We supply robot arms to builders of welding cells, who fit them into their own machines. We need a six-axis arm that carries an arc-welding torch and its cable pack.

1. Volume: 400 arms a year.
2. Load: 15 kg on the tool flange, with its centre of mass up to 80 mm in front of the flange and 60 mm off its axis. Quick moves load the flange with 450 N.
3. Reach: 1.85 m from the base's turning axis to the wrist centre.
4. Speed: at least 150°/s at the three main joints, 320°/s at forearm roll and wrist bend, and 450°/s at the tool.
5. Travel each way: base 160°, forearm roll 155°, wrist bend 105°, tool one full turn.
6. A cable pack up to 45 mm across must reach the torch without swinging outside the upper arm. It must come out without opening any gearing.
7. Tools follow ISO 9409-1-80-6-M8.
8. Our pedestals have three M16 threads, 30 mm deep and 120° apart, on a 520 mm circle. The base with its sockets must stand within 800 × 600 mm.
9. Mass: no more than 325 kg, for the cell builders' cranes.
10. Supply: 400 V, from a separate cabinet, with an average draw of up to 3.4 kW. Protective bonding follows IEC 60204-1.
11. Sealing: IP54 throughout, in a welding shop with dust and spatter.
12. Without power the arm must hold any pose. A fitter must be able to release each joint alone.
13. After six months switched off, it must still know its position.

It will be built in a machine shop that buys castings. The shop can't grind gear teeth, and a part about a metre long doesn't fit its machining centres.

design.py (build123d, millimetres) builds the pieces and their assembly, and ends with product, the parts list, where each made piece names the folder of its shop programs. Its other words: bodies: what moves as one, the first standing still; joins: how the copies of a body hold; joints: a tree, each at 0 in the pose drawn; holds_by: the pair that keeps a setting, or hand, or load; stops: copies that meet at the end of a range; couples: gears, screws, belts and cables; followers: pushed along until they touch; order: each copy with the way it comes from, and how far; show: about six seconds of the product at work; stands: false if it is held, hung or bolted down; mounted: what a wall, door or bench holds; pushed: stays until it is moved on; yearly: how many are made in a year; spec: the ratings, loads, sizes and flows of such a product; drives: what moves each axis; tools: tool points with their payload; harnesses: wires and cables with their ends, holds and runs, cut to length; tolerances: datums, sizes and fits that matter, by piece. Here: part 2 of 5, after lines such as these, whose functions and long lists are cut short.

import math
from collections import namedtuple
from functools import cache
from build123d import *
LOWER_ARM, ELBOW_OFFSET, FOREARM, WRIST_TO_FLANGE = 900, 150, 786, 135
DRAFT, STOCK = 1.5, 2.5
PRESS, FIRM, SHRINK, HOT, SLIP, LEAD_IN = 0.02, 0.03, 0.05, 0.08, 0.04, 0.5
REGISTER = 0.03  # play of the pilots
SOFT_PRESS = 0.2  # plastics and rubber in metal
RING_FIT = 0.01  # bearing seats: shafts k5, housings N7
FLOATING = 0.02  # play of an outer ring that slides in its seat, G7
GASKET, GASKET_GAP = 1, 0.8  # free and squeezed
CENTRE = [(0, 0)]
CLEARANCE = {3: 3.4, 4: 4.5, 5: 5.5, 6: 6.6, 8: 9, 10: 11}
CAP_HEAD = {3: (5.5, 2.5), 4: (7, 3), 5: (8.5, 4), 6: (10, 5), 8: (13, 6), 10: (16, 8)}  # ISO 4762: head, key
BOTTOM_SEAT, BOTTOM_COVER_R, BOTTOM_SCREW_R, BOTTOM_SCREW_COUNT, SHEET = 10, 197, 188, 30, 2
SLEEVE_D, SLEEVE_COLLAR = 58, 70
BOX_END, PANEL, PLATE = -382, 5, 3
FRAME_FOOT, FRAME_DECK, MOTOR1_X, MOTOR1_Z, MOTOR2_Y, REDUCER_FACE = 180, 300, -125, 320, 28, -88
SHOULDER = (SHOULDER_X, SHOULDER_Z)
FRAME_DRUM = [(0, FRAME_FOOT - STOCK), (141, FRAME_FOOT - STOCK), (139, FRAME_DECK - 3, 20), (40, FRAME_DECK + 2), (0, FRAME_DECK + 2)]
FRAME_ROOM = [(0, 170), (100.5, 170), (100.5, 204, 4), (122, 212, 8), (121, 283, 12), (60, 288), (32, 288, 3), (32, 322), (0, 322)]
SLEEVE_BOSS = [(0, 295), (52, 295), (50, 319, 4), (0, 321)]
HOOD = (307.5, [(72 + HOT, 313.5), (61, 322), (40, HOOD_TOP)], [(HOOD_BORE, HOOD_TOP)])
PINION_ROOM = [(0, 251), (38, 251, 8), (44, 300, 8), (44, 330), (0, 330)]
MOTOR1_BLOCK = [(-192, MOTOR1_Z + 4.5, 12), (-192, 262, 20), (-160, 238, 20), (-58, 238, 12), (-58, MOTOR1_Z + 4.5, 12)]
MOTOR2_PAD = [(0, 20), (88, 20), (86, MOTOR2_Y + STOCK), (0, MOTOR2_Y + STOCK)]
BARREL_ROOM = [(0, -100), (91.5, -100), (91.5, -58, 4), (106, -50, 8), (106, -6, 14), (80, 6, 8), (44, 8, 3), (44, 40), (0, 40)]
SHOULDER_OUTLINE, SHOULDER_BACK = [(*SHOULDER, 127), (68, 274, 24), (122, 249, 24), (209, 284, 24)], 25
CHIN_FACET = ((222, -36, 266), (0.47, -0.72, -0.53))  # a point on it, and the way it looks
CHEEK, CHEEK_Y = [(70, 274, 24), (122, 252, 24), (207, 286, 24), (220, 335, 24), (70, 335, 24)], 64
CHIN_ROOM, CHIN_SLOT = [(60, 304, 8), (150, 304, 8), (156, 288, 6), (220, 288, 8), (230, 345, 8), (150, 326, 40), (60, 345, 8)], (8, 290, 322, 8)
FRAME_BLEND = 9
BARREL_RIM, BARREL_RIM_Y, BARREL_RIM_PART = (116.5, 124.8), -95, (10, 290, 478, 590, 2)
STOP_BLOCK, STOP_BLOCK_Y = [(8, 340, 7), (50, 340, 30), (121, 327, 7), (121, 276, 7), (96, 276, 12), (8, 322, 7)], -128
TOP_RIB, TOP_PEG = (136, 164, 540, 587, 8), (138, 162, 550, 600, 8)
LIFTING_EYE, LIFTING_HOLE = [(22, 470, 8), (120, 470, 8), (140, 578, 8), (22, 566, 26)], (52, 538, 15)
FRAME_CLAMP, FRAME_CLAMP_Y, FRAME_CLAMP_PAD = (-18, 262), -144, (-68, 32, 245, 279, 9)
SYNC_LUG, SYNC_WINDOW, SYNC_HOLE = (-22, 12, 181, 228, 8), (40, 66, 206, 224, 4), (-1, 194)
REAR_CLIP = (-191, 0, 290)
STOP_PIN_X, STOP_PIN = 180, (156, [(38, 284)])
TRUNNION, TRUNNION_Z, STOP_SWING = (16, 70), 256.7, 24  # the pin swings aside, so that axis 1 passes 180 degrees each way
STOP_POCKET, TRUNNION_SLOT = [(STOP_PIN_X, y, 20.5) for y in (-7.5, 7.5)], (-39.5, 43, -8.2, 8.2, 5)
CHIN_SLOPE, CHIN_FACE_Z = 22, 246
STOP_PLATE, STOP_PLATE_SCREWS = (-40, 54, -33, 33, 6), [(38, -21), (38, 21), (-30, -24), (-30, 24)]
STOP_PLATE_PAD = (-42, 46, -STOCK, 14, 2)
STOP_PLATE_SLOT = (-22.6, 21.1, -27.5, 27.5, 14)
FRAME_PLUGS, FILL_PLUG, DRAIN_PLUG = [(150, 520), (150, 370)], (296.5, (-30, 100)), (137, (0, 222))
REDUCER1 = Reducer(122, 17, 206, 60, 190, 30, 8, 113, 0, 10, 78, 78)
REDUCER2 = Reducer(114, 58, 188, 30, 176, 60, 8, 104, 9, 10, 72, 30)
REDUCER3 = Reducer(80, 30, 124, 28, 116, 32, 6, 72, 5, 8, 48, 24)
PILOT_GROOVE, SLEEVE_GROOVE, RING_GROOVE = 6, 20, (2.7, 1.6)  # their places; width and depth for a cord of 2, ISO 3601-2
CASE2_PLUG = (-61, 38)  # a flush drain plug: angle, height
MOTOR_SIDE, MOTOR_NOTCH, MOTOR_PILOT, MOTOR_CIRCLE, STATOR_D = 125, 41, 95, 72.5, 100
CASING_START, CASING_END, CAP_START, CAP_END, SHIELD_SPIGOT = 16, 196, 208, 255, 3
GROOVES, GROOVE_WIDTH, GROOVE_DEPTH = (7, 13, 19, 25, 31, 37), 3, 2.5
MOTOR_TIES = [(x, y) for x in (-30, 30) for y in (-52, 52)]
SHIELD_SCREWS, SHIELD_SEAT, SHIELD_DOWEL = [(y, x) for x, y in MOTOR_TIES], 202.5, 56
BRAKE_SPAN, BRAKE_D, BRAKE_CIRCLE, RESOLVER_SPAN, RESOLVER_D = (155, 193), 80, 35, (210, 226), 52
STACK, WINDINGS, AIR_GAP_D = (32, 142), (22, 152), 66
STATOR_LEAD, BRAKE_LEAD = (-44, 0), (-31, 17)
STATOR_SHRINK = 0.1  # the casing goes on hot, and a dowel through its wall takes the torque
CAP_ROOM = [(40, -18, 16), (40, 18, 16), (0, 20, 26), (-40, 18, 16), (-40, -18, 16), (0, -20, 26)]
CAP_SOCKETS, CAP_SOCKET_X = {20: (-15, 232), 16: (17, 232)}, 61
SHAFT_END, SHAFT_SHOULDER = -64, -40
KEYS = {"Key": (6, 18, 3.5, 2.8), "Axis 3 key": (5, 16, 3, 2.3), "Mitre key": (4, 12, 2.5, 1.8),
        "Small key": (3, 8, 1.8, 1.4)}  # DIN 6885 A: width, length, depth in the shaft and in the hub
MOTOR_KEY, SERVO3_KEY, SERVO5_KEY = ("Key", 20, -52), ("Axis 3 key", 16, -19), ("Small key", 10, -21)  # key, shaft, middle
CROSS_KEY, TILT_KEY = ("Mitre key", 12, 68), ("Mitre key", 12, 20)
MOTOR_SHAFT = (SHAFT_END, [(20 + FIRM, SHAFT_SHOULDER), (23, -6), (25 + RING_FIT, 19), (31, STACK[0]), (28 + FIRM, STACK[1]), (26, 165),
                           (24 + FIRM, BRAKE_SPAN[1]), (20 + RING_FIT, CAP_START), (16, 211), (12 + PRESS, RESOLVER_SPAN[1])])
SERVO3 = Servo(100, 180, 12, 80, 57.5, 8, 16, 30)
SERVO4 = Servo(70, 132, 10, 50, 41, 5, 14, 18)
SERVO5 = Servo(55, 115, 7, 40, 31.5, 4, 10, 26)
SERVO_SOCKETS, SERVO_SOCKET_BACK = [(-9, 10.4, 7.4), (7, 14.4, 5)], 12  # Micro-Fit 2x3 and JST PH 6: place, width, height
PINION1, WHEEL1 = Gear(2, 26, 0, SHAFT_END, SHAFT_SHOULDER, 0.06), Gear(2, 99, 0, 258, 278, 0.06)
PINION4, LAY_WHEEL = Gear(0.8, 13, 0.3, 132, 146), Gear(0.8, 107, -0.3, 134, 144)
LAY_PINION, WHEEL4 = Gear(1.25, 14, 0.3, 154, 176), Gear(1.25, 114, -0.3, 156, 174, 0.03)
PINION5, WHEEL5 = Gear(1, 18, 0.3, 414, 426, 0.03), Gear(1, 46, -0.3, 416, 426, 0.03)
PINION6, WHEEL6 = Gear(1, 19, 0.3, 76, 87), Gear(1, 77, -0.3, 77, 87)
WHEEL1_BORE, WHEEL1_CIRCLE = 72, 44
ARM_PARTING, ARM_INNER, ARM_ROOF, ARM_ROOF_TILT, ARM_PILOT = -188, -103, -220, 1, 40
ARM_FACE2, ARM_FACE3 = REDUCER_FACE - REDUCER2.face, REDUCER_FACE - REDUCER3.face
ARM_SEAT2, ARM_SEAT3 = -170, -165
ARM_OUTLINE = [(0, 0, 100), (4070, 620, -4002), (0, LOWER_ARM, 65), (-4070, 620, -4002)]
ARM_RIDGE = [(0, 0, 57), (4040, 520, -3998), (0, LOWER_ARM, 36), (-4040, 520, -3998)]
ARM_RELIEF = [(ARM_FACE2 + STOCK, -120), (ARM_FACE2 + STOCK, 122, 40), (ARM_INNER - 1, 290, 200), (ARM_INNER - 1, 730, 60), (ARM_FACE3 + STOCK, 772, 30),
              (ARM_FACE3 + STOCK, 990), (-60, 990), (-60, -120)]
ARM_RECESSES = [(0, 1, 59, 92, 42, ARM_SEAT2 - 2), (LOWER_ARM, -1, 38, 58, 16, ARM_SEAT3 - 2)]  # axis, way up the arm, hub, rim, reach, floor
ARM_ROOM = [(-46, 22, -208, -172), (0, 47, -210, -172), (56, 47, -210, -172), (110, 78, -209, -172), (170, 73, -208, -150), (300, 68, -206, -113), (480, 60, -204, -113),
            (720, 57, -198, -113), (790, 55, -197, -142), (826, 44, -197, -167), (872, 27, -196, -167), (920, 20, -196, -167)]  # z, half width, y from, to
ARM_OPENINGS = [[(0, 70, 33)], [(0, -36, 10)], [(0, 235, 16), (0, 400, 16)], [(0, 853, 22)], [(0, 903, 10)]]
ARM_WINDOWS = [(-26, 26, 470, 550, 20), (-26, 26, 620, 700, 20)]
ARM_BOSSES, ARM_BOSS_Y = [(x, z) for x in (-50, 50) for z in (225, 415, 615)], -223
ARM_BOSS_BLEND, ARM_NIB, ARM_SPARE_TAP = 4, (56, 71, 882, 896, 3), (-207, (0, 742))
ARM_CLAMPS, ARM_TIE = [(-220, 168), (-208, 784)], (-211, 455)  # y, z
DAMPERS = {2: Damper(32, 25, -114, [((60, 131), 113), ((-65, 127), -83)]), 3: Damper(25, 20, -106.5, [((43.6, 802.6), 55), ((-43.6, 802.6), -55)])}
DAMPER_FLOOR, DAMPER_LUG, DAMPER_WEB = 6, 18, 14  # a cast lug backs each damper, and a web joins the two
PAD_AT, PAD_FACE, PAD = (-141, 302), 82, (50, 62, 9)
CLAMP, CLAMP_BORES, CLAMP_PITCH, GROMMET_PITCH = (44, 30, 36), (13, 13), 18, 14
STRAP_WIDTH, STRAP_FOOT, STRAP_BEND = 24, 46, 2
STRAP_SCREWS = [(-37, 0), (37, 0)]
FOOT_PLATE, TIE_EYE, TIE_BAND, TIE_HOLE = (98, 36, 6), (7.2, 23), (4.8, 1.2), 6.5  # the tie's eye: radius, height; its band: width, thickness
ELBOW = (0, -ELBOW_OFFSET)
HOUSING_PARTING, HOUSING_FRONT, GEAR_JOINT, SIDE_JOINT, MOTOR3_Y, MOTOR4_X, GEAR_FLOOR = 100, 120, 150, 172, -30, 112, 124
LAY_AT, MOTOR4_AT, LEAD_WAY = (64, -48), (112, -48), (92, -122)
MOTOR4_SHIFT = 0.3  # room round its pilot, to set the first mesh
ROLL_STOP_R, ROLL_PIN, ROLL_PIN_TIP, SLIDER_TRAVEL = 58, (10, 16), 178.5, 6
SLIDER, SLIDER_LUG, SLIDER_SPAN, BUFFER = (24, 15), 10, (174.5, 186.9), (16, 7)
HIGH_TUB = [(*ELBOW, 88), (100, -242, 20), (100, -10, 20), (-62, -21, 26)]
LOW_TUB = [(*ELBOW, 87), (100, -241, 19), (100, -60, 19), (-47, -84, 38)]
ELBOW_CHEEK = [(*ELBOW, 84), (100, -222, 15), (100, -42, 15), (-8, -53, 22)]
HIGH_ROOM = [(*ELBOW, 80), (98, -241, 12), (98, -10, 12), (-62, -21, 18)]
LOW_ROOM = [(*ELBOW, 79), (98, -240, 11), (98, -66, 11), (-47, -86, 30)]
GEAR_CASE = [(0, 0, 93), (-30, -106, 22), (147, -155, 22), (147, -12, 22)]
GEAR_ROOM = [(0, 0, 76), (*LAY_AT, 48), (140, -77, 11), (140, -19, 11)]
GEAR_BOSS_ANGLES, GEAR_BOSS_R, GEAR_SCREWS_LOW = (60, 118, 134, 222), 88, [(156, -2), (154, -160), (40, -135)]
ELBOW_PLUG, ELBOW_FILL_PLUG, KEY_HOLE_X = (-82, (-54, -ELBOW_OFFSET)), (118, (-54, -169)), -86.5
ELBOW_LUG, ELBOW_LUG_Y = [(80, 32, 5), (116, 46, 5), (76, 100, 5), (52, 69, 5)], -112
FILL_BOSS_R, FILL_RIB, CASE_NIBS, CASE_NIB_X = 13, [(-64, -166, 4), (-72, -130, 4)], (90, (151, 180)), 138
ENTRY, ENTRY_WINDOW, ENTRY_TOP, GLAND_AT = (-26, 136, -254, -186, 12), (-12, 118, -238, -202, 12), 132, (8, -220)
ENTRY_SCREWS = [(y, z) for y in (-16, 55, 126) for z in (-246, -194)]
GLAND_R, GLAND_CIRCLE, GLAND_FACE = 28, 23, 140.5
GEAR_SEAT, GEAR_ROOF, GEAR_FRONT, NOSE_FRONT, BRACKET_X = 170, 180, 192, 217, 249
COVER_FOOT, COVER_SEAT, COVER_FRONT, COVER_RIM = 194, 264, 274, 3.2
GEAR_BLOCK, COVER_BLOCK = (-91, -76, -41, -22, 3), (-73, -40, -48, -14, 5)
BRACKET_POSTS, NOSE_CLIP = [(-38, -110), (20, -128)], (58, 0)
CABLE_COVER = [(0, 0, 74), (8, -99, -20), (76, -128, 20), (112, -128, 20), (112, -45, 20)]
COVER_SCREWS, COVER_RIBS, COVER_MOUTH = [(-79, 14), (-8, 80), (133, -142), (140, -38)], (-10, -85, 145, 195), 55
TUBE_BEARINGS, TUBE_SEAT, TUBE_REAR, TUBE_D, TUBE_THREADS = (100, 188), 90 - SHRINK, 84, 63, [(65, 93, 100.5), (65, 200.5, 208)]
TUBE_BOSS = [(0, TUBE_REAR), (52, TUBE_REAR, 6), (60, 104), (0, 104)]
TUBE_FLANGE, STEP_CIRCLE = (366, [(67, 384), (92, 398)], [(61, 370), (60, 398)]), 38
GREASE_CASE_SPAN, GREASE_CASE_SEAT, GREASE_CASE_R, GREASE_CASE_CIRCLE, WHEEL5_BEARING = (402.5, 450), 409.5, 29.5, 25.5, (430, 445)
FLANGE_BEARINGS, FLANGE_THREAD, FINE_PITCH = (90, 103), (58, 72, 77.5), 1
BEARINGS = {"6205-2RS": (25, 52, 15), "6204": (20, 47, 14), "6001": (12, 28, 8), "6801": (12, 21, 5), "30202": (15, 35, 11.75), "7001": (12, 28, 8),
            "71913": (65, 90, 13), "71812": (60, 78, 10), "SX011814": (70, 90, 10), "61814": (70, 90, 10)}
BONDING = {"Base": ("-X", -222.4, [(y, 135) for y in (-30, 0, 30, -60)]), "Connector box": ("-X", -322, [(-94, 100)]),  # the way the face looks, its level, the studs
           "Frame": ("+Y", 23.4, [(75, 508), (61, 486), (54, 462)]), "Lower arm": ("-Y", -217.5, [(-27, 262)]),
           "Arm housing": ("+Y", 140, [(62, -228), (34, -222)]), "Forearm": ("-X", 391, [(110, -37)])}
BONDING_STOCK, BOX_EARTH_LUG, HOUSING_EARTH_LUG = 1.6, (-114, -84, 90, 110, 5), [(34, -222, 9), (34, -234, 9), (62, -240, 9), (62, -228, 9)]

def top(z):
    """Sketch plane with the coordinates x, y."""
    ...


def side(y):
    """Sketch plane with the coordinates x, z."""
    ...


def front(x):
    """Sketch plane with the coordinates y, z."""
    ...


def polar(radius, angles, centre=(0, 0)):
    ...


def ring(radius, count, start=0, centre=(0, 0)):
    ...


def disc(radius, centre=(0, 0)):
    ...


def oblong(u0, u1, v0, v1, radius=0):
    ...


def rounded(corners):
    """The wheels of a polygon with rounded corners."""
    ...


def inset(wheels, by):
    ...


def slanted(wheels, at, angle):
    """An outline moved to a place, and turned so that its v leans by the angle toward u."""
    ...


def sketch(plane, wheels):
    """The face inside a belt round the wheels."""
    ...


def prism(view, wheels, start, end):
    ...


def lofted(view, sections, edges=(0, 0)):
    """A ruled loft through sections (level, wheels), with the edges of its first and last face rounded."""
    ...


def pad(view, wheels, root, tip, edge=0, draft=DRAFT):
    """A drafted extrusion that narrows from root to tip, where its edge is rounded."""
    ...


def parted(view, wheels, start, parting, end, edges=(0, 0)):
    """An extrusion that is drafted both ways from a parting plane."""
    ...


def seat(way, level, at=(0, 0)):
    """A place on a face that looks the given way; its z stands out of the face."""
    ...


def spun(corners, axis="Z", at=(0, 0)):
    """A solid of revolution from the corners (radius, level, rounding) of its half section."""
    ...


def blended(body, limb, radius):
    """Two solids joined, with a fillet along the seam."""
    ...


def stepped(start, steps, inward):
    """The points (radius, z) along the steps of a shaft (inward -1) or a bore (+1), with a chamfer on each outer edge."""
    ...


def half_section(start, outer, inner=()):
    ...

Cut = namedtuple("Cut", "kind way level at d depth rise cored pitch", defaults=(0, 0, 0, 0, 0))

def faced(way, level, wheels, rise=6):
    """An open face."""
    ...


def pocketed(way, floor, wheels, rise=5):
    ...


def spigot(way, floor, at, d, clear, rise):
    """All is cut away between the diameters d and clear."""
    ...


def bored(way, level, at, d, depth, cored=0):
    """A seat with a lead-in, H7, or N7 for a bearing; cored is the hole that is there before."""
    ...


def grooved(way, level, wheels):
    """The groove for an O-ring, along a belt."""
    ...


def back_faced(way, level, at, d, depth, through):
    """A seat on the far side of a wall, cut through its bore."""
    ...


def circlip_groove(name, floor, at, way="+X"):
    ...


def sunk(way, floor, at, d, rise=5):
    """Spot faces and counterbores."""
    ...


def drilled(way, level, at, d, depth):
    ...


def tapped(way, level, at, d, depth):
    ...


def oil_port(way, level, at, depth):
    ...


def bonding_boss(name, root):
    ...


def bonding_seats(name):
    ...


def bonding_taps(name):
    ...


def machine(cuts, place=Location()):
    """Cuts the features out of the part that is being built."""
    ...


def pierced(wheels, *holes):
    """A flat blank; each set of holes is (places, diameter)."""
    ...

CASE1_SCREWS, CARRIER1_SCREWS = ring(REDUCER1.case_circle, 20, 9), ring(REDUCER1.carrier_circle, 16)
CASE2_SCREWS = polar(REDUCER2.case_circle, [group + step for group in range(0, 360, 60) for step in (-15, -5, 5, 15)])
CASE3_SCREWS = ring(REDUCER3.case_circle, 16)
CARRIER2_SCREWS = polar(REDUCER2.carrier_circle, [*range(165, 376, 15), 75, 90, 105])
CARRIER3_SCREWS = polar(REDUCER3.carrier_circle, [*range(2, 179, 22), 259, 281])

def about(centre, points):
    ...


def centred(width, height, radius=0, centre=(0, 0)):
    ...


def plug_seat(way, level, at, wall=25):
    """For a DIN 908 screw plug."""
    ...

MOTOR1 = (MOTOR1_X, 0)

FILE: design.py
CHIN_FACE = Pos(STOP_PIN_X, 0, CHIN_FACE_Z + 2) * Rot(Y=-CHIN_SLOPE)
FRAME_CUTS = [
    faced("-Z", FRAME_FOOT, disc(150)),
    bored("-Z", FRAME_FOOT, CENTRE, REDUCER1.pilot, 28, 200),
    bored("-Z", 288, CENTRE, 90 + FLOATING, 10, 64),
    bored("-Z", 298, CENTRE, 82, 1.5, 64),
    bored("-Z", 299.5, CENTRE, 72, 14, 64),
    tapped("-Z", FRAME_FOOT, CASE1_SCREWS, 8, 20),
    pocketed("-Z", 294, STOP_POCKET, 60),
    pocketed("+Z", MOTOR1_Z, centred(140, 144, 10, MOTOR1), 6),
    bored("+Z", MOTOR1_Z, [MOTOR1], MOTOR_PILOT, 6, 88),
    tapped("+Z", MOTOR1_Z, ring(MOTOR_CIRCLE, 4, 45, MOTOR1), 8, 18),
    pocketed("-Y", REDUCER_FACE, disc(REDUCER2.radius + 2, SHOULDER)),
    bored("-Y", REDUCER_FACE, [SHOULDER], REDUCER2.pilot, 34, 182),
    bored("-Y", 7.5, [SHOULDER], MOTOR_PILOT, 24, 88),  # in one clamping with the reducer's pilot
    tapped("-Y", REDUCER_FACE, about(SHOULDER, CASE2_SCREWS), 8, 19),
    sunk("-Y", -140, [SYNC_HOLE], 12, 10),
    tapped("-Y", FRAME_CLAMP_Y, about(FRAME_CLAMP, STRAP_SCREWS), 6, 13),
    pocketed("+Y", MOTOR2_Y, disc(89, SHOULDER), 38),
    Cut("lead", "+Y", MOTOR2_Y, [SHOULDER], MOTOR_PILOT, 6),
    tapped("+Y", MOTOR2_Y, ring(MOTOR_CIRCLE, 4, 45, SHOULDER), 8, 16),
    oil_port("+Y", MOTOR2_Y, FRAME_PLUGS, 26),
    bonding_seats("Frame"),
    bonding_taps("Frame"),
    *plug_seat("+Y", *DRAIN_PLUG),
    *plug_seat("+Z", *FILL_PLUG),
    pocketed("-X", REAR_CLIP[0], [(0, 246, 12), (*REAR_CLIP[1:], 12)]),
    tapped("-X", REAR_CLIP[0], [REAR_CLIP[1:]], 6, 14),
]
CHIN_CUTS = [pocketed("-Z", 0, inset(oblong(*STOP_PLATE), -4)), pocketed("-Z", 17, oblong(*TRUNNION_SLOT), 17), tapped("-Z", 0, STOP_PLATE_SCREWS, 6, 13)]


@cache
def frame_outside():
    facet = Plane(CHIN_FACET[0], z_dir=CHIN_FACET[1])
    with BuildPart() as shoulder:
        add(parted(side, SHOULDER_OUTLINE, REDUCER_FACE - STOCK, 0, SHOULDER_BACK, (0, 20)))
        split(bisect_by=facet, keep=Keep.BOTTOM)
        fillet([e for e in shoulder.edges() if abs(facet.to_local_coords(e @ 0.5).Z) < 1e-3 and (e @ 0.5).Y > REDUCER_FACE - 2], 12)
        fillet([e for e in shoulder.edges() if (e @ 0.5).Y < REDUCER_FACE - STOCK + 0.01], 4)
    with BuildPart() as frame:
        add(blended(shoulder.part.solid(), Rot(Z=180) * spun(FRAME_DRUM), FRAME_BLEND))
        add(pad(side, CHEEK, 2, CHEEK_Y, 14))
        add(CHIN_FACE * pad(side, oblong(*STOP_PLATE_PAD), 1, STOP_PLATE[3] + 1, 1))
        add(Rot(Z=180) * spun(SLEEVE_BOSS))
        add(parted(side, rounded(MOTOR1_BLOCK), -68, 0, 68, (8, 8)))
        add(spun(MOTOR2_PAD, "Y", SHOULDER))
        add(pad(side, rounded(STOP_BLOCK), -46, STOP_BLOCK_Y, 4))
        add(parted(side, oblong(*TOP_RIB), -70, 0, 23, (0, 5)))
        add(pad(side, oblong(*TOP_PEG), -64, REDUCER_FACE, 4))
        add(parted(side, rounded(LIFTING_EYE), -10, 0, 10, (4, 4)).cut(prism(side, [LIFTING_HOLE], -20, 20)))
        add(pad(side, oblong(*FRAME_CLAMP_PAD), -100, FRAME_CLAMP_Y, 3))
        add(pad(side, oblong(*SYNC_LUG), -125, -150, 4))
        add(pad(side, oblong(*SYNC_WINDOW), -140, -120), mode=Mode.SUBTRACT)
        rim = pad(side, disc(BARREL_RIM[1], SHOULDER), -70, BARREL_RIM_Y, 1) - pad(side, disc(BARREL_RIM[0], SHOULDER), BARREL_RIM_Y, -70)
        add(rim & pad(side, oblong(*BARREL_RIM_PART), -70, BARREL_RIM_Y))
    return frame.part


@cache
def frame_room():
    y, low, high, radius = CHIN_SLOT
    with BuildPart() as room:
        add(spun(FRAME_ROOM))
        add(spun(PINION_ROOM, "Z", MOTOR1))
        add(spun(BARREL_ROOM, "Y", SHOULDER))
        add(parted(side, rounded(CHIN_ROOM), -34, 0, 42, (4, 4)))
        add(prism(front, [(y, low, radius), (y, high, radius)], 205, 275))
    return room.part


def make_frame():
    with BuildPart() as frame:
        add(frame_outside())
        add(frame_room(), mode=Mode.SUBTRACT)
        machine(FRAME_CUTS)
        machine(CHIN_CUTS, CHIN_FACE)
    return frame.part


ON_TRUNNION = Pos(0, 0, TRUNNION_Z) * Rot(Y=90 - CHIN_SLOPE) * Pos(0, 0, -TRUNNION[1] / 2)


def make_cable_hood():
    with BuildPart() as hood:
        revolve(half_section(*HOOD), Axis.Z)
    return hood.part


def make_stop_pin():
    with BuildPart() as pin:
        revolve(half_section(*STOP_PIN), Axis.Z)
        add(ON_TRUNNION * tube(0, TRUNNION[0], 0, TRUNNION[1]), mode=Mode.SUBTRACT)
    return pin.part


def make_trunnion():
    with BuildPart() as trunnion:
        revolve(half_section(0, [(TRUNNION[0] + PRESS, TRUNNION[1])]), Axis.Z)
    return trunnion.part


def make_stop_pin_plate():
    with BuildPart() as plate:
        extrude(pierced(oblong(*STOP_PLATE), (STOP_PLATE_SCREWS, 7)), PLATE)
        extrude(sketch(Plane.XY, oblong(*STOP_PLATE_SLOT)), PLATE, mode=Mode.SUBTRACT)
    return plate.part


# ---- Motors 1 and 2


def notched(width, notch, radius, edge=3):
    """The corners of a square whose own corners are cut back for the flange screws."""
    quarter = [(width / 2, notch, edge), (notch, notch, radius), (notch, width / 2, edge)]
    return [(u * c - v * s, u * s + v * c, r) for c, s in ((1, 0), (0, 1), (-1, 0), (0, -1)) for u, v, r in quarter]


MOTOR_OUTLINE = rounded(notched(MOTOR_SIDE, MOTOR_NOTCH, 10, 5))
FRONT_SHIELD_OUTLINE = centred(MOTOR_SIDE, MOTOR_SIDE, 10)
MOTOR_SCREWS, BRAKE_SCREWS = ring(MOTOR_CIRCLE, 4, 45), ring(BRAKE_CIRCLE, 3, 90)


def casing_outline():
    face, root, corners = MOTOR_SIDE / 2, MOTOR_SIDE / 2 - GROOVE_DEPTH, notched(MOTOR_SIDE, MOTOR_NOTCH, 10, 2)
    flanks = [(y - GROOVE_WIDTH / 2, y + GROOVE_WIDTH / 2) for y in sorted([*GROOVES, *(-y for y in GROOVES)])]
    ribs = [corner for a, b in flanks for corner in ((face, a), (root, a), (root, b), (face, b))]
    return rounded(ribs + corners[:6] + [(-x, -y) for x, y in ribs] + corners[6:])


MOTOR_CASING_CUTS = [tapped("-Z", CASING_START, MOTOR_TIES, 5, 14), tapped("+Z", CASING_END, MOTOR_TIES + SHIELD_SCREWS, 5, 14),
                     bored("+Z", CASING_END, [(0, SHIELD_DOWEL)], 6, 10)]
STATOR_PIN = drilled("+X", MOTOR_SIDE / 2, [(0, sum(STACK) / 2)], 6, 16)


def make_motor_casing():
    with BuildPart() as casing:
        extrude(sketch(top(CASING_START), casing_outline()), CASING_END - CASING_START)
        add(spun([(0, CASING_START), *stepped(CASING_START, [(STATOR_D, CASING_END)], 1), (0, CASING_END)]), mode=Mode.SUBTRACT)
        machine(MOTOR_CASING_CUTS + [STATOR_PIN])
    return casing.part


FRONT_SHIELD_SPAN, REAR_SHIELD_SPAN = (-4, CASING_START + SHIELD_SPIGOT), (CASING_END - SHIELD_SPIGOT, RESOLVER_SPAN[1])
FRONT_SHIELD_CUTS = [
    spigot("+Z", CASING_START, CENTRE, STATOR_D - REGISTER, 176, SHIELD_SPIGOT),
    bored("+Z", FRONT_SHIELD_SPAN[1], CENTRE, 52 - RING_FIT, 15),
    bored("+Z", 4, CENTRE, 40, 8.5),
    drilled("+Z", CASING_START, MOTOR_SCREWS, CLEARANCE[8], 17),
    drilled("+Z", CASING_START, MOTOR_TIES, CLEARANCE[5], 17),
    spigot("-Z", 0, CENTRE, MOTOR_PILOT - REGISTER, 176, 4),
    spigot("-Z", 2.4, CENTRE, 99, 107, 2.4),  # O-ring groove, ISO 3601-2
    sunk("-Z", 6, MOTOR_TIES, 10, 6),
]
REAR_SHIELD_CUTS = [
    spigot("-Z", CASING_END, CENTRE, STATOR_D - REGISTER, 156, SHIELD_SPIGOT),
    bored("-Z", REAR_SHIELD_SPAN[0], CENTRE, 47 - RING_FIT, 14.5),
    bored("-Z", REAR_SHIELD_SPAN[0] + 14.5, CENTRE, 37, 4),
    drilled("-Z", CASING_END, MOTOR_TIES + SHIELD_SCREWS, CLEARANCE[5], 13),
    pocketed("-Z", CASING_END + 7, [(0, SHIELD_DOWEL + way, (6 + REGISTER) / 2) for way in (-1, 1)], 7),  # the spigot centres, the dowel only clocks
    drilled("-Z", REAR_SHIELD_SPAN[0], BRAKE_SCREWS + [BRAKE_LEAD], CLEARANCE[5], 16),
    drilled("-Z", REAR_SHIELD_SPAN[0], [STATOR_LEAD], 9, 16),
    spigot("+Z", CAP_START, CENTRE, 60, 156, RESOLVER_SPAN[1] - CAP_START),
    bored("+Z", RESOLVER_SPAN[1], CENTRE, RESOLVER_D, 16),
    sunk("+Z", SHIELD_SEAT, SHIELD_SCREWS, 10, CAP_START - SHIELD_SEAT),
]


def make_front_shield():
    with BuildPart() as shield:
        add(prism(top, FRONT_SHIELD_OUTLINE, *FRONT_SHIELD_SPAN))
        machine(FRONT_SHIELD_CUTS)
    return shield.part


def make_rear_shield():
    with BuildPart() as shield:
        add(prism(top, MOTOR_OUTLINE, *REAR_SHIELD_SPAN))
        machine(REAR_SHIELD_CUTS)
    return shield.part


CAP_JOINT = CAP_START + GASKET_GAP
MOTOR_CAP_CUTS = [
    faced("-Z", CAP_JOINT, disc(85)),
    drilled("-Z", CAP_START, MOTOR_TIES, CLEARANCE[5], 40),
    sunk("+Z", CAP_END - 9, MOTOR_TIES, 10, 10),
    *[cut for d, at in CAP_SOCKETS.items() for cut in (sunk("+X", CAP_SOCKET_X, [at], 28), tapped("+X", CAP_SOCKET_X, [at], d, 12))],
]


@cache
def motor_cap_outside():
    with BuildPart() as cap:
        add(pad(top, MOTOR_OUTLINE, CAP_JOINT - STOCK, CAP_END, 3, draft=1.1))
    return cap.part


def motor_cap_room():
    return pad(top, CAP_ROOM, CAP_JOINT - STOCK, CAP_END - 5, 4, draft=2)


def make_motor_cap():
    with BuildPart() as cap:
        add(motor_cap_outside())
        add(motor_cap_room(), mode=Mode.SUBTRACT)
        machine(MOTOR_CAP_CUTS)
    return cap.part


def key_outline(name, middle=0):
    wide, long, *_ = KEYS[name]
    return [(0, middle + way * (long - wide) / 2, wide / 2) for way in (-1, 1)]


def key_seat(name, d, middle):
    return pocketed("+X", d / 2 - KEYS[name][2], key_outline(name, middle), KEYS[name][2] + 0.5)


def keyway(name, d, _):
    wide, _, _, deep = KEYS[name]
    return oblong(0, d / 2 + deep, -(wide + FIRM) / 2, (wide + FIRM) / 2)


def make_motor_shaft():
    with BuildPart() as shaft:
        revolve(half_section(*MOTOR_SHAFT), Axis.Z)
        machine([key_seat(*MOTOR_KEY)])
    return shaft.part


def make_key(name):
    with BuildPart() as key:
        extrude(sketch(Plane.XY, inset(key_outline(name), -PRESS / 2)), KEYS[name][0])
    return key.part


def tube(bore, outside, start, end):
    return spun([(bore / 2, start), (outside / 2, start), (outside / 2, end), (bore / 2, end)])


def make_stator():
    with BuildPart() as stator:
        add(tube(AIR_GAP_D + 0.8, STATOR_D + STATOR_SHRINK, *STACK))
        revolve(sketch(Plane.XZ, oblong(AIR_GAP_D / 2 + 2, STATOR_D / 2 - 2, *WINDINGS, 3)), Axis.Z)
        machine([STATOR_PIN])
    return stator.part


def make_rotor():
    with BuildPart() as rotor:
        add(tube(28, AIR_GAP_D - 0.8, *STACK))
        with Locations((0, 0, sum(STACK) / 2)), PolarLocations(AIR_GAP_D / 2, 8):
            Box(6, 2, STACK[1] - STACK[0], mode=Mode.SUBTRACT)  # gaps between the magnets
    return rotor.part


BRAKE_TAPS = tapped("+Z", BRAKE_SPAN[1], BRAKE_SCREWS, 5, 12)


def make_brake():
    with BuildPart() as brake:
        add(tube(36, BRAKE_D, *BRAKE_SPAN))
        add(tube(0, 68, 164.8, 169.2), mode=Mode.SUBTRACT)
        machine([BRAKE_TAPS])
    return brake.part


def make_brake_disc():
    with BuildPart() as brake_disc:
        revolve(half_section(165, [(66, 169), (34, 185)], [(24, 185)]), Axis.Z)
    return brake_disc.part


def make_resolver():
    with BuildPart() as resolver:
        revolve(half_section(RESOLVER_SPAN[0], [(RESOLVER_D - SLIP, RESOLVER_SPAN[1])], [(31, RESOLVER_SPAN[1])]), Axis.Z)
    return resolver.part


def make_resolver_rotor():
    with BuildPart() as rotor:
        revolve(half_section(211, [(30, 225)], [(12, 225)]), Axis.Z)
    return rotor.part


# ---- Bought servo motors and reducers


def servo_inside(servo):
    """The rotor's steps: front bearing, magnets, brake disc, rear bearing, resolver."""
    d, long = servo.shaft, servo.length
    return [(d, 2), (d + 8, 10), (d + 2, 16), (0.56 * servo.side, 0.58 * long), (d + 2, 0.66 * long), (0.6 * servo.side, 0.69 * long),
            (d, 0.74 * long), (d + 8, 0.8 * long), (8, long - 16), (20, long - 5)]


def make_servo_case(servo):
    screws, corner = ring(servo.circle, 4, 45), servo.circle / math.sqrt(2)
    with BuildPart() as case:
        extrude(sketch(Plane.XY, centred(servo.side, servo.side, servo.side / 2 - corner)), servo.flange)
        add(prism(top, rounded(notched(servo.side, corner - servo.screw, servo.screw, 1)), servo.flange, servo.length - 22))
        add(pad(top, disc(0.36 * servo.side), servo.length - 22, servo.length, 2))
        add(tube(0, servo.pilot - REGISTER, -2.5, 0))
        add(prism(top, oblong(0, servo.side / 2, -16.5, 16.5, 1), servo.length - 22, servo.length - 3))
        machine([pocketed("+X", servo.side / 2 - 6.5, centred(wide, high, 0, (y, servo.length - SERVO_SOCKET_BACK)), 7) for y, wide, high in SERVO_SOCKETS])
        if servo != SERVO5:
            add(tube(servo.pilot + 8 - RING_GROOVE[0], servo.pilot + 8 + RING_GROOVE[0], 0, RING_GROOVE[1]), mode=Mode.SUBTRACT)
        bearings = (1, 7)
        room = [(d + (0.06 if k in bearings else 1.2), z + (0.3 if k % 2 else -0.3)) for k, (d, z) in enumerate(servo_inside(servo))]
        revolve(half_section(-4, room), Axis.Z, mode=Mode.SUBTRACT)
        machine([sunk("+Z", 0, screws, CLEARANCE[servo.screw], servo.flange)])
    return case.part


def make_servo_rotor(servo):
    with BuildPart() as rotor:
        revolve(half_section(-servo.reach, servo_inside(servo)), Axis.Z)
        if servo == SERVO4:
            add(tube(0, 8, -servo.reach, 0), mode=Mode.SUBTRACT)  # takes the pinion's shank
        else:
            machine([key_seat(*(SERVO3_KEY if servo == SERVO3 else SERVO5_KEY))])
    return rotor.part


def reducer_inside(size):
    """The carrier's steps: rear main bearing, two cycloid discs, output flange."""
    long, inner = size.tail + size.flange, size.pilot - 22
    shares = [(inner - 8, 0.22), (inner - 30, 0.26), (inner, 0.44), (inner - 30, 0.47), (inner, 0.65), (inner - 30, 0.69)]
    return [(d, round(share * long) - size.tail) for d, share in shares] + [(size.output, size.face)]


def make_reducer_case(size, screws):
    levels = [z for _, z in reducer_inside(size)]
    with BuildPart() as case:
        revolve(half_section(-size.tail, [(size.pilot - REGISTER, 0), (2 * size.radius, size.flange)]), Axis.Z)
        revolve(half_section(-size.tail - 1, [(size.pilot - 29.9, levels[0]), (size.pilot - 21.9, levels[4] + 0.1), (size.pilot - 40, levels[5] - 0.1),
                                              (size.output + 0.1, size.face)]), Axis.Z, mode=Mode.SUBTRACT)
        add(Pos(0, 0, -PILOT_GROOVE) * tube(size.pilot - 2 * RING_GROOVE[1], size.pilot, -RING_GROOVE[0] / 2, RING_GROOVE[0] / 2), mode=Mode.SUBTRACT)
        machine([sunk("+Z", 0, screws, CLEARANCE[size.case_screw], size.flange)])
        if size.sink:
            machine([sunk("+Z", size.flange - size.sink, screws, CAP_HEAD[size.case_screw][0] + 1.5, size.sink)])
            add([tube(2 * size.radius - 1, 2 * size.radius, z, z + 1) for z in (0.45 * size.flange, 0.7 * size.flange)], mode=Mode.SUBTRACT)
        if size == REDUCER2:
            plug = Rot(Z=CASE2_PLUG[0]) * seat("+X", size.radius, (0, CASE2_PLUG[1]))
            add([plug * tube(15, 19, -3, 1), plug * tube(0, 6, -5, 1)], mode=Mode.SUBTRACT)
    return case.part


def carrier_taps(size, screws):
    return tapped("+Z", size.face, screws, size.carrier_screw, 2 * size.carrier_screw + 1)

def make_reducer_carrier(size, screws):
    with BuildPart() as carrier:
        bore = [(size.bore, 8), (SLEEVE_D + 0.2, size.face)] if size == REDUCER1 else [(size.bore, size.face)]
        revolve(half_section(-size.tail, reducer_inside(size), bore), Axis.Z)
        if size != REDUCER1:
            revolve(half_section(size.face - 6, [(ARM_PILOT - SLIP, size.face + 4)]), Axis.Z)
        else:
            add(Pos(0, 0, SLEEVE_GROOVE) * tube(0, SLEEVE_D + 2 * RING_GROOVE[1], -RING_GROOVE[0] / 2, RING_GROOVE[0] / 2), mode=Mode.SUBTRACT)
        machine([carrier_taps(size, screws)])
    return carrier.part


WHEEL1_SCREWS = ring(WHEEL1_CIRCLE, 6)
CENTRE_GEAR_TAPS = tapped("+Z", WHEEL1.start, WHEEL1_SCREWS, 6, 14)


def make_centre_gear():
    with BuildPart() as gear:
        revolve(half_section(172.2, [(REDUCER1.bore - 0.1, 240.2), (104, WHEEL1.start), (WHEEL1_BORE - SLIP, 288), (70 + PRESS, 298)], [(SLEEVE_D + 3, 298)]), Axis.Z)
        machine([CENTRE_GEAR_TAPS])
    return gear.part


def make_input_gear2():
    with BuildPart() as gear:
        revolve(half_section(-160, [(REDUCER2.bore - 0.1, -80), (38, SHAFT_SHOULDER)]), Axis.Z)
        add(tube(0, 20, SHAFT_END - 2, SHAFT_SHOULDER), mode=Mode.SUBTRACT)
        add(prism(top, keyway(*MOTOR_KEY), SHAFT_END - 2, SHAFT_SHOULDER), mode=Mode.SUBTRACT)
    return gear.part


def make_input_gear3():
    with BuildPart() as gear:
        revolve(half_section(-80, [(REDUCER3.bore - 0.1, -28), (30, -6)]), Axis.Z)
        add(tube(0, SERVO3.shaft + FIRM, -SERVO3.reach, 0), mode=Mode.SUBTRACT)
        add(prism(top, keyway(*SERVO3_KEY), -28, 0), mode=Mode.SUBTRACT)
    return gear.part


# ---- Spur gears


def tip(gear):
    return gear.module * (gear.teeth + 2 + 2 * gear.shift)


def half_tooth(module, teeth, shift, thinning, radius):
    """Half the angle that an involute tooth of 20 degrees takes up at a radius."""
    alpha, pitch = math.radians(20), module * teeth / 2
    at = math.acos(min(1, pitch * math.cos(alpha) / radius))
    return (module * (math.pi / 2 + 2 * shift * math.tan(alpha)) - thinning) / (2 * pitch) + math.tan(alpha) - alpha - math.tan(at) + at


def tooth_gaps(gear):
    """The faces of the gaps between a gear's teeth; a tooth stands on +x."""
    outer = tip(gear) / 2
    root = outer - 2.25 * gear.module
    foot = max(root + 0.2 * gear.module, gear.module * gear.teeth / 2 * math.cos(math.radians(20)))

    def point(k, hand, radius):
        angle = math.tau * k / gear.teeth + hand * half_tooth(*gear[:3], gear.thinning, radius)
        return radius * math.cos(angle), radius * math.sin(angle), gear.start

    gaps = []
    for k in range(gear.teeth):
        a, b = [[point(n, hand, r) for r in (root, foot, (foot + outer) / 2, outer + 0.03 * gear.module)] for n, hand in ((k, 1), (k + 1, -1))]
        over = point(k + 0.5, 0, outer + 0.3 * gear.module)
        gaps.append(Face(Wire([Edge.make_line(a[0], a[1]), Edge.make_three_point_arc(*a[1:]), Edge.make_three_point_arc(a[3], over, b[3]),
                               Edge.make_three_point_arc(*b[:0:-1]), Edge.make_line(b[1], b[0]), Edge.make_line(b[0], a[0])])))
    return gaps


def hob(gear):
    """Cuts the teeth into the part that is being built."""
    extrude(tooth_gaps(gear), gear.end - gear.start, dir=(0, 0, 1), mode=Mode.SUBTRACT)


def wheel_blank(gear, bore):
    return gear.start, [(tip(gear), gear.end)], [(bore, gear.end)]


AXIS_1_PINION, AXIS_1_WHEEL = wheel_blank(PINION1, 20), wheel_blank(WHEEL1, WHEEL1_BORE)
AXIS_4_PINION = (113, [(8 - FIRM, PINION4.start), (tip(PINION4), PINION4.end)])
LAYSHAFT = (116, [(12 + RING_FIT, 124), (14 + FIRM, LAY_WHEEL.end), (15, LAY_PINION.start), (tip(LAY_PINION), LAY_PINION.end), (15, 184), (12 + RING_FIT, 192)])
LAYSHAFT_WHEEL = (126, [(28, LAY_WHEEL.start), (tip(LAY_WHEEL), LAY_WHEEL.end)], [(14, LAY_WHEEL.end)])
AXIS_4_WHEEL, AXIS_5_PINION = wheel_blank(WHEEL4, 74), wheel_blank(PINION5, SERVO5.shaft + FIRM)
AXIS_5_WHEEL = (WHEEL5.start, [(tip(WHEEL5), WHEEL5.end), (32, WHEEL5_BEARING[0]), (25 + RING_FIT, WHEEL5_BEARING[1]), (10 - RING_FIT, 460)])
TILT_SHAFT = (12.5, [(12 + RING_FIT, 69), (16, PINION6.start), (tip(PINION6), PINION6.end)])
AXIS_6_WHEEL = (WHEEL6.start, [(tip(WHEEL6), WHEEL6.end), (65, FLANGE_BEARINGS[0])], [(59, FLANGE_BEARINGS[0])])
LAY_ANGLE = math.degrees(math.atan2(LAY_AT[1], LAY_AT[0]))
ROLL_PIN_HOLE = drilled("+Z", WHEEL4.end, polar(ROLL_STOP_R, [-90 - LAY_ANGLE - 180 / WHEEL4.teeth]), ROLL_PIN[0], 20)  # opposite the slider
AXIS_1_WHEEL_CUTS = [drilled("+Z", WHEEL1.end, WHEEL1_SCREWS, CLEARANCE[6], 21)]


def make_axis_1_pinion():
    with BuildPart() as pinion:
        revolve(half_section(*AXIS_1_PINION), Axis.Z)
        hob(PINION1)
        add(prism(top, keyway(*MOTOR_KEY), PINION1.start, PINION1.end), mode=Mode.SUBTRACT)
    return pinion.part


def make_axis_1_wheel():
    with BuildPart() as wheel:
        revolve(half_section(*AXIS_1_WHEEL), Axis.Z)
        machine(AXIS_1_WHEEL_CUTS)
        hob(WHEEL1)
    return wheel.part


def make_axis_4_pinion():
    with BuildPart() as pinion:
        revolve(half_section(*AXIS_4_PINION), Axis.Z)
        hob(PINION4)
    return pinion.part


def make_layshaft():
    with BuildPart() as shaft:
        revolve(half_section(*LAYSHAFT), Axis.Z)
        hob(LAY_PINION)
    return shaft.part


def make_layshaft_wheel():
    with BuildPart() as wheel:
        revolve(half_section(*LAYSHAFT_WHEEL), Axis.Z)
        hob(LAY_WHEEL)
    return wheel.part


def make_axis_4_wheel():
    with BuildPart() as wheel:
        revolve(half_section(*AXIS_4_WHEEL), Axis.Z)
        machine([ROLL_PIN_HOLE])
        hob(WHEEL4)
    return wheel.part


def make_axis_5_pinion():
    with BuildPart() as pinion:
        revolve(half_section(*AXIS_5_PINION), Axis.Z)
        hob(PINION5)
        add(prism(top, keyway(*SERVO5_KEY), PINION5.start, PINION5.end), mode=Mode.SUBTRACT)
    return pinion.part


def make_axis_5_wheel():
    with BuildPart() as wheel:
        revolve(half_section(*AXIS_5_WHEEL), Axis.Z)
        hob(WHEEL5)
    return wheel.part


def make_tilt_shaft():
    with BuildPart() as shaft:
        revolve(half_section(*TILT_SHAFT), Axis.Z)
        machine([key_seat(*TILT_KEY)])
        hob(PINION6)
    return shaft.part


def make_axis_6_wheel():
    with BuildPart() as wheel:
        revolve(half_section(*AXIS_6_WHEEL), Axis.Z)
        hob(WHEEL6)
    return wheel.part


# ---- Lower arm

ARM_TOP = (0, LOWER_ARM)
LOWER_ARM_CUTS = [
    pocketed("+Y", ARM_FACE2, disc(REDUCER2.radius + 4)),
    pocketed("+Y", ARM_FACE3, disc(REDUCER3.radius + 4, ARM_TOP)),
    *[pocketed("+Y", y - d / 2 - 1, slanted(oblong(-d / 2 - 7, d / 2 + 7, 0, high + 4, 5), *place), d + 1) for d, high, y, seats in DAMPERS.values() for place in seats],
    bored("+Y", ARM_FACE2, CENTRE, ARM_PILOT, 5),
    bored("+Y", ARM_FACE3, [ARM_TOP], ARM_PILOT, 5),
    drilled("+Y", ARM_FACE2, CARRIER2_SCREWS, CLEARANCE[10], 23),
    drilled("+Y", ARM_FACE3, about(ARM_TOP, CARRIER3_SCREWS), CLEARANCE[8], 46),
    sunk("-Y", ARM_SEAT2, CARRIER2_SCREWS, 18, 6),
    sunk("-Y", ARM_SEAT3, about(ARM_TOP, CARRIER3_SCREWS), 15, 6),
    tapped("-Y", ARM_BOSS_Y, ARM_BOSSES, 8, 12),
    tapped("-Y", ARM_SPARE_TAP[0], ARM_SPARE_TAP[1:], 6, 13),
    sunk("-Y", ARM_TIE[0], [(0, ARM_TIE[1])], 14),
    drilled("-Y", ARM_TIE[0], [(0, ARM_TIE[1])], TIE_HOLE, 10),
    bonding_seats("Lower arm"),
    bonding_taps("Lower arm"),
    *[tapped("-Y", y, about((0, z), STRAP_SCREWS), 6, 24) for y, z in ARM_CLAMPS],
    tapped("+X", PAD_FACE, [PAD_AT], 6, 20),
]
DAMPER_SEATS = {n: [Pos(x, size.y, z) * Rot(Y=angle) for (x, z), angle in size.seats] for n, size in DAMPERS.items()}
DAMPER_HOLE = tapped("+Z", 0, CENTRE, 6, 12)


def arm_roof(y):
    """Sketch planes across the lower arm; the outermost leans in toward the elbow."""
    return side(y) if y >= ARM_PARTING else Plane(side(y).location * Rot(X=-ARM_ROOF_TILT))


def arm_recess(axis, way, hub, rim, reach, floor):
    """The horseshoe in which the screw heads lie."""
    def stadium(radius, length):
        return [(0, axis, radius), (0, axis + way * length, radius)]

    with BuildPart() as recess:
        add(pad(side, stadium(rim + 1, 200), ARM_ROOF - 5, floor, 3))
        add(prism(side, stadium(rim + 30, 200), ARM_ROOF - 5, ARM_PARTING - 2))
        add(pad(side, stadium(hub + 1, 300), floor + 1, ARM_ROOF - 6, draft=3), mode=Mode.SUBTRACT)
        add(pad(side, oblong(-200, 200, axis + way * reach, axis + way * 500, 20), floor + 1, ARM_ROOF - 6, draft=12), mode=Mode.SUBTRACT)
    return recess.part


@cache
def lower_arm_outside():
    beam = lofted(arm_roof, [(ARM_ROOF, ARM_RIDGE), (ARM_PARTING, ARM_OUTLINE), (ARM_INNER, inset(ARM_OUTLINE, 2))], (8, 0))
    bosses = Compound([pad(side, disc(13, at), ARM_PARTING - 2, ARM_BOSS_Y, 2, draft=6) for at in ARM_BOSSES])
    with BuildPart() as arm:
        add(blended(beam, bosses, ARM_BOSS_BLEND))
        add(prism(front, rounded(ARM_RELIEF), -120, 120), mode=Mode.SUBTRACT)
        fillet([e for e in arm.edges() if e.bounding_box().min.Y > ARM_FACE2 and e.bounding_box().size.Z > 0.1], 5)
        add([arm_recess(*sizes) for sizes in ARM_RECESSES], mode=Mode.SUBTRACT)
        add(pad(side, oblong(*ARM_NIB), ARM_PARTING, ARM_PARTING + 14, 2))
        add(bonding_boss("Lower arm", ARM_PARTING - 24))
        add([pad(side, [(u, z, 14) for u, _ in STRAP_SCREWS], ARM_PARTING - 2, y, 1.5, draft=3) for y, z in ARM_CLAMPS])
        for d, _, y, seats in DAMPERS.values():
            lug, web = oblong(-d / 2 - 1, d / 2 + 1, -DAMPER_LUG, STOCK + 1, 5), [(0, -DAMPER_LUG / 2, DAMPER_WEB / 2)]
            add([pad(side, slanted(lug, *place), y - 36, y + d / 2, 2) for place in seats])
            add(pad(side, [slanted(web, *place)[0] for place in seats], y - 36, y + d / 4, 2))
        add(pad(front, centred(PAD[0] + 6, PAD[1] + 6, 10, PAD_AT), 72, PAD_FACE))
    return arm.part


@cache
def lower_arm_room():
    def section(half, outer, inner):
        eave = min(outer + 0.36 * half, inner - 16)
        return rounded([(-half, inner, 5), (-half, eave, 6), (-0.58 * half, outer, 6), (0.58 * half, outer, 6), (half, eave, 6), (half, inner, 5)])

    with BuildPart() as room:
        add(lofted(top, [(z, section(*sizes)) for z, *sizes in ARM_ROOM]))
        add([pad(side, inset(wheels, -0.5), ARM_PARTING, ARM_ROOF - 25) for wheels in ARM_OPENINGS])
        add([pad(side, oblong(*window), -130, ARM_INNER + 25) for window in ARM_WINDOWS])
    return room.part


def make_lower_arm():
    with BuildPart() as arm:
        add(lower_arm_outside())
        add(lower_arm_room(), mode=Mode.SUBTRACT)
        machine(LOWER_ARM_CUTS)
        for place in DAMPER_SEATS[2] + DAMPER_SEATS[3]:
            machine([DAMPER_HOLE], place)
    return arm.part


def make_arm_pad():
    with BuildPart() as bumper:
        add(pad(top, centred(*PAD[:2], 8), 0, PAD[2], 3, draft=8))
        machine([drilled("+Z", PAD[2], CENTRE, 8.2, PAD[2]), sunk("+Z", 4, CENTRE, 14, PAD[2])])
    return bumper.part


def make_damper(size):
    with BuildPart() as damper:
        revolve(half_section(0, [(size.d, size.high)], [(6.4, DAMPER_FLOOR), (11, size.high)]), Axis.Z)
    return damper.part


def make_clamp_half():
    wide, long, high = CLAMP
    with BuildPart() as half:
        add(prism(side, rounded([(-wide / 2, 0), (wide / 2, 0), (wide / 2, high / 2, 3), (-wide / 2, high / 2, 3)]), -long / 2, long / 2))
        add([prism(side, oblong(-wide / 2 - SHEET, wide / 2 + SHEET, 0, high / 2 - 5), way * (STRAP_WIDTH / 2 + 0.3), way * long / 2) for way in (1, -1)])  # lips beside the strap
        for at, r in zip(ring(CLAMP_PITCH / 2, 2), [d / 2 for d in CLAMP_BORES]):
            add(spun([(0, -long / 2), (r + 2, -long / 2), (r, 5 - long / 2), (r, long / 2 - 5), (r + 2, long / 2), (0, long / 2)], "Y", at), mode=Mode.SUBTRACT)
    return half.part


STRAP_INSIDE = CLAMP[0] / 2 + 0.3


def make_clamp_strap():
    x, high, r = STRAP_INSIDE, CLAMP[2], STRAP_BEND
    right = [(x, high, r), (x, 0, r + SHEET), (STRAP_FOOT, 0, 0), (STRAP_FOOT, SHEET, 0), (x + SHEET, SHEET, r), (x + SHEET, high + SHEET, r + SHEET)]
    with BuildPart() as strap:
        extrude(sketch(Plane.XZ, rounded(right + [(-u, v, bend) for u, v, bend in right[::-1]])), STRAP_WIDTH / 2, both=True)
        machine([drilled("+Z", SHEET, STRAP_SCREWS, 7, SHEET)])
    return strap.part


def make_clamp_foot_plate():
    with BuildPart() as plate:
        extrude(pierced(centred(*FOOT_PLATE), (STRAP_SCREWS, 7)), SHEET)
    return plate.part


def make_cable_tie():
    (r, high), (wide, thick) = TIE_EYE, TIE_BAND
    eyes = [(-r, high, r), (r, high, r)]
    with BuildPart() as tie:
        revolve(half_section(-9, [(TIE_HOLE + SOFT_PRESS, 0), (12, 2), (wide - 0.4, high - r)]), Axis.Z)
        add(prism(side, inset(eyes, -thick), -wide / 2, wide / 2))
        add(prism(side, centred(6, 7, 1, (2 * r + 3.5, high)), -4, 4))  # the head
        add([prism(side, [eye], -wide, wide) for eye in inset(eyes, 0.3)], mode=Mode.SUBTRACT)
    return tie.part


# ---- Arm housing and axis 4

GEAR_BOSSES, GEAR_SEAL = polar(GEAR_BOSS_R, GEAR_BOSS_ANGLES), inset(GEAR_ROOM, -4.5)
GEAR_SCREWS, GEAR_DOWELS, GEAR_PLUG = GEAR_BOSSES + GEAR_SCREWS_LOW, [(-28, -100), (156, -110)], [(150, -75)]
SIDE_SCREWS = [(82, 2), (10, -1), (-74, -8), (-80, -110), (-57, -207), (30, -238), (108, -251), (113, -125)]
STEP_SCREWS = polar(STEP_CIRCLE, range(40, 321, 40))
MOTOR4_SCREWS, GLAND_SCREWS = ring(SERVO4.circle, 4, 45, MOTOR4_AT), ring(GLAND_CIRCLE, 4, 45)
COVER_SEAL = inset(CABLE_COVER, 1)
TUBE_BEARING_ENDS = [x + BEARINGS["71913"][2] for x in TUBE_BEARINGS]
BUFFERS = polar(ROLL_STOP_R, [90 + way * (SLIDER_TRAVEL + math.degrees(math.asin((SLIDER[0] + BUFFER[0]) / 2 / ROLL_STOP_R))) for way in (-1, 1)])
ARM_HOUSING_CUTS = [
    faced("+X", GEAR_JOINT, inset(GEAR_CASE, -12)),
    pocketed("+X", GEAR_FLOOR, [(*LAY_AT, 20), (83, -77, 8), (141, -77, 8), (141, -19, 8), (83, -19, 8)]),
    bored("+X", GEAR_FLOOR + 2, CENTRE, TUBE_SEAT, GEAR_FLOOR + 2 - TUBE_BEARINGS[0], 72),
    bored("+X", TUBE_BEARINGS[0], CENTRE, 80, 17, 72),
    circlip_groove("Tube circlip", TUBE_BEARING_ENDS[0], (0, 0)),
    bored("+X", GEAR_FLOOR, [LAY_AT], 28 - RING_FIT, 8),
    sunk("+X", LAYSHAFT[0] - 0.5, [LAY_AT], 20, 1),  # clears the inner ring
    bored("+X", GEAR_FLOOR, [MOTOR4_AT], SERVO4.pilot + 2 * MOTOR4_SHIFT, 15),
    tapped("+X", GEAR_FLOOR, MOTOR4_SCREWS, 5, 16),
    grooved("+X", GEAR_JOINT, GEAR_SEAL),
    drilled("+X", GEAR_JOINT, [LEAD_WAY], 24, 42),
    tapped("+X", GEAR_JOINT, GEAR_SCREWS, 8, 18),
    bored("+X", GEAR_JOINT, GEAR_DOWELS, 6, 8),
    pocketed("+X", HOUSING_FRONT + 2, inset(oblong(*ENTRY), -4)),
    tapped("+X", HOUSING_FRONT + 2, ENTRY_SCREWS, 5, 18),
    *plug_seat("+X", *ELBOW_FILL_PLUG, 73),
    faced("+Y", SIDE_JOINT, inset(HIGH_TUB, -5)),
    pocketed("+Y", 75, [(MOTOR4_X - 10, z, 10) for z in (-86, -12)], SIDE_JOINT - 75),
    tapped("+Y", SIDE_JOINT, SIDE_SCREWS, 5, 12),
    bonding_seats("Arm housing"),
    bonding_taps("Arm housing"),
    pocketed("-Y", REDUCER_FACE, disc(REDUCER3.radius + 1, ELBOW)),
    bored("-Y", REDUCER_FACE, [ELBOW], REDUCER3.pilot, 30, 118),
    tapped("-Y", REDUCER_FACE, about(ELBOW, CASE3_SCREWS), 6, 17),
    bored("-Y", -48, [ELBOW], SERVO3.pilot, 22, 74),
    back_faced("-Y", MOTOR3_Y, [ELBOW], 136, 4, SERVO3.pilot),
    *plug_seat("-X", *ELBOW_PLUG, 36),
    sunk("-X", KEY_HOLE_X, MOTOR4_SCREWS, 16),  # a long key reaches motor 4's screws through these
    oil_port("-X", KEY_HOLE_X, MOTOR4_SCREWS, 11),
]
MOTOR3_HOLES = tapped("+Y", MOTOR3_Y, ring(SERVO3.circle, 4, 45, ELBOW), 8, 15)


@cache
def arm_housing_outside():
    with BuildPart() as housing:
        add(lofted(side, [(58, HIGH_TUB), (SIDE_JOINT + STOCK, HIGH_TUB)], (14, 0)))
        add(lofted(side, [(-42, LOW_TUB), (80, LOW_TUB)], (10, 0)))
        add(lofted(side, [(REDUCER_FACE - STOCK, ELBOW_CHEEK), (-34, ELBOW_CHEEK)], (5, 8)))
        add(pad(side, [(u, v - ELBOW_OFFSET, r) for u, v, r in rounded(ELBOW_LUG)], -70, ELBOW_LUG_Y, 3))
        add(parted(front, GEAR_CASE, HOUSING_PARTING - 3, HOUSING_PARTING + 18, GEAR_JOINT + STOCK, (19, 0)))
        add([parted(front, disc(12.5, at), HOUSING_PARTING + 8, HOUSING_PARTING + 18, GEAR_JOINT + STOCK, (9, 0)) for at in GEAR_BOSSES])
        add(spun(TUBE_BOSS, "X"))
        add(pad(front, disc(FILL_BOSS_R, ELBOW_FILL_PLUG[1]), HOUSING_PARTING + 6, ELBOW_FILL_PLUG[0] + 2, 2, draft=3))
        add(pad(front, FILL_RIB, HOUSING_PARTING + 12, ELBOW_FILL_PLUG[0], 2, draft=3))
        add([parted(front, disc(7, at), HOUSING_PARTING + 8, HOUSING_PARTING + 18, CASE_NIB_X, (5, 3)) for at in polar(*CASE_NIBS)])
        add(pad(front, inset(oblong(*ENTRY), -1), HOUSING_PARTING, HOUSING_FRONT + 2 + STOCK))
        add(pad(front, GEAR_ROOM, GEAR_JOINT + STOCK, GEAR_FLOOR + 2, 3, draft=2), mode=Mode.SUBTRACT)
    return housing.part


@cache
def arm_housing_room():
    with BuildPart() as room:
        add(lofted(side, [(66, HIGH_ROOM), (SIDE_JOINT - 18, HIGH_ROOM)], (6, 4)))
        add(prism(side, inset(HIGH_TUB, 14), SIDE_JOINT - 30, SIDE_JOINT + 10))
        add(lofted(side, [(MOTOR3_Y + STOCK, LOW_ROOM), (90, LOW_ROOM)], (5, 0)))
        add(spun([(0, -100), (59.5, -100), (59.5, -58, 3), (48, -48, 3), (37, -48), (37, -20), (0, -20)], "Y", ELBOW))
        add(pad(front, oblong(*ENTRY_WINDOW), HOUSING_PARTING, HOUSING_FRONT + 25))
        add(parted(front, disc(37), 64, HOUSING_PARTING, GEAR_JOINT))
        add(pad(side, HOUSING_EARTH_LUG, 122, BONDING["Arm housing"][1] + BONDING_STOCK), mode=Mode.SUBTRACT)
    return room.part


def make_arm_housing():
    with BuildPart() as housing:
        add(arm_housing_outside())
        add(arm_housing_room(), mode=Mode.SUBTRACT)
        machine(ARM_HOUSING_CUTS + [MOTOR3_HOLES])
    return housing.part


GEAR_COVER_CUTS = [
    faced("-X", GEAR_JOINT, inset(GEAR_CASE, -12)),
    bored("-X", GEAR_ROOF, CENTRE, TUBE_SEAT, TUBE_BEARING_ENDS[1] - GEAR_ROOF, 70),
    bored("-X", TUBE_BEARING_ENDS[1], CENTRE, 80, 17.5, 70),
    circlip_groove("Tube circlip", TUBE_BEARINGS[1], (0, 0), "-X"),
    bored("-X", GEAR_ROOF, [LAY_AT], 28 + FLOATING, 12.5),
    Cut("slot", "-X", GEAR_ROOF, BUFFERS, *BUFFER),
    bored("-X", GEAR_JOINT, GEAR_DOWELS, 6, 9),
    drilled("-X", GEAR_JOINT, GEAR_SCREWS, CLEARANCE[8], 22),
    drilled("-X", GEAR_JOINT, [LEAD_WAY], 24, 44),
    sunk("+X", GEAR_SEAT, GEAR_SCREWS, 18, 27),
    Cut("groove", "+X", COVER_FOOT + 3, COVER_SEAL, 12, 3),  # the cable cover's land
    sunk("+X", COVER_FOOT, COVER_SCREWS, 20),
    tapped("+X", COVER_FOOT, COVER_SCREWS, 5, 12),
    oil_port("+X", GEAR_FRONT, GEAR_PLUG, 17),
    tapped("+X", BRACKET_X, BRACKET_POSTS, 6, 14),
    tapped("+X", NOSE_FRONT, [NOSE_CLIP], 4, 10),
]


@cache
def gear_cover_outside():
    root = GEAR_JOINT - STOCK
    with BuildPart() as cover:
        add(pad(front, inset(GEAR_CASE, 1.2), root, GEAR_FRONT, 6))
        add([pad(front, disc(11.2, at), root, GEAR_SEAT + 2, 2) for at in GEAR_BOSSES])
        add(pad(front, disc(55), GEAR_FRONT - 2, NOSE_FRONT, 3))
        add(pad(front, disc(8, NOSE_CLIP), GEAR_FRONT - 2, NOSE_FRONT, 1))
        add(pad(front, disc(23, LAY_AT), GEAR_FRONT - 2, GEAR_FRONT + 7, 3))
        add(pad(front, inset(COVER_SEAL, -5), GEAR_FRONT - 2, COVER_FOOT + 2, draft=3) - pad(front, inset(COVER_SEAL, 5), COVER_FOOT + 2, GEAR_FRONT - 2, draft=3))
        add([pad(front, disc(9, at), GEAR_FRONT - 8, COVER_FOOT + 2) for at in COVER_SCREWS])
        add(pad(front, oblong(*GEAR_BLOCK), root, GEAR_FRONT + 1.5, 1.5))
        add([pad(front, disc(11, at), GEAR_FRONT - 10, BRACKET_X, 1) for at in BRACKET_POSTS])
    return cover.part


def gear_cover_room():
    bosses = [pad(front, disc(8, at), GEAR_ROOF + 1, GEAR_ROOF - 5, 2, draft=6) for at in COVER_SCREWS]  # they keep the screws' holes blind
    return pad(front, GEAR_ROOM, GEAR_JOINT - STOCK, GEAR_ROOF, 3, draft=2) - bosses + pad(front, disc(37), 170, NOSE_FRONT + 10, draft=2)


def make_gear_cover():
    with BuildPart() as cover:
        add(gear_cover_outside())
        add(gear_cover_room(), mode=Mode.SUBTRACT)
        machine(GEAR_COVER_CUTS)
    return cover.part


SLIDER_OUTLINE = centred(*SLIDER, 3, (0, ROLL_STOP_R - (BUFFER[0] - SLIDER[1]) / 2 + 0.15))
SLIDER_CUTS = [pocketed("-X", GEAR_ROOF + 0.5, centred(20, 28, 5, (way * (SLIDER_LUG / 2 + 10), ROLL_STOP_R)), 6) for way in (1, -1)]


def make_stop_slider():
    with BuildPart() as slider:
        add(prism(front, SLIDER_OUTLINE, *SLIDER_SPAN))
        machine(SLIDER_CUTS)
    return slider.part
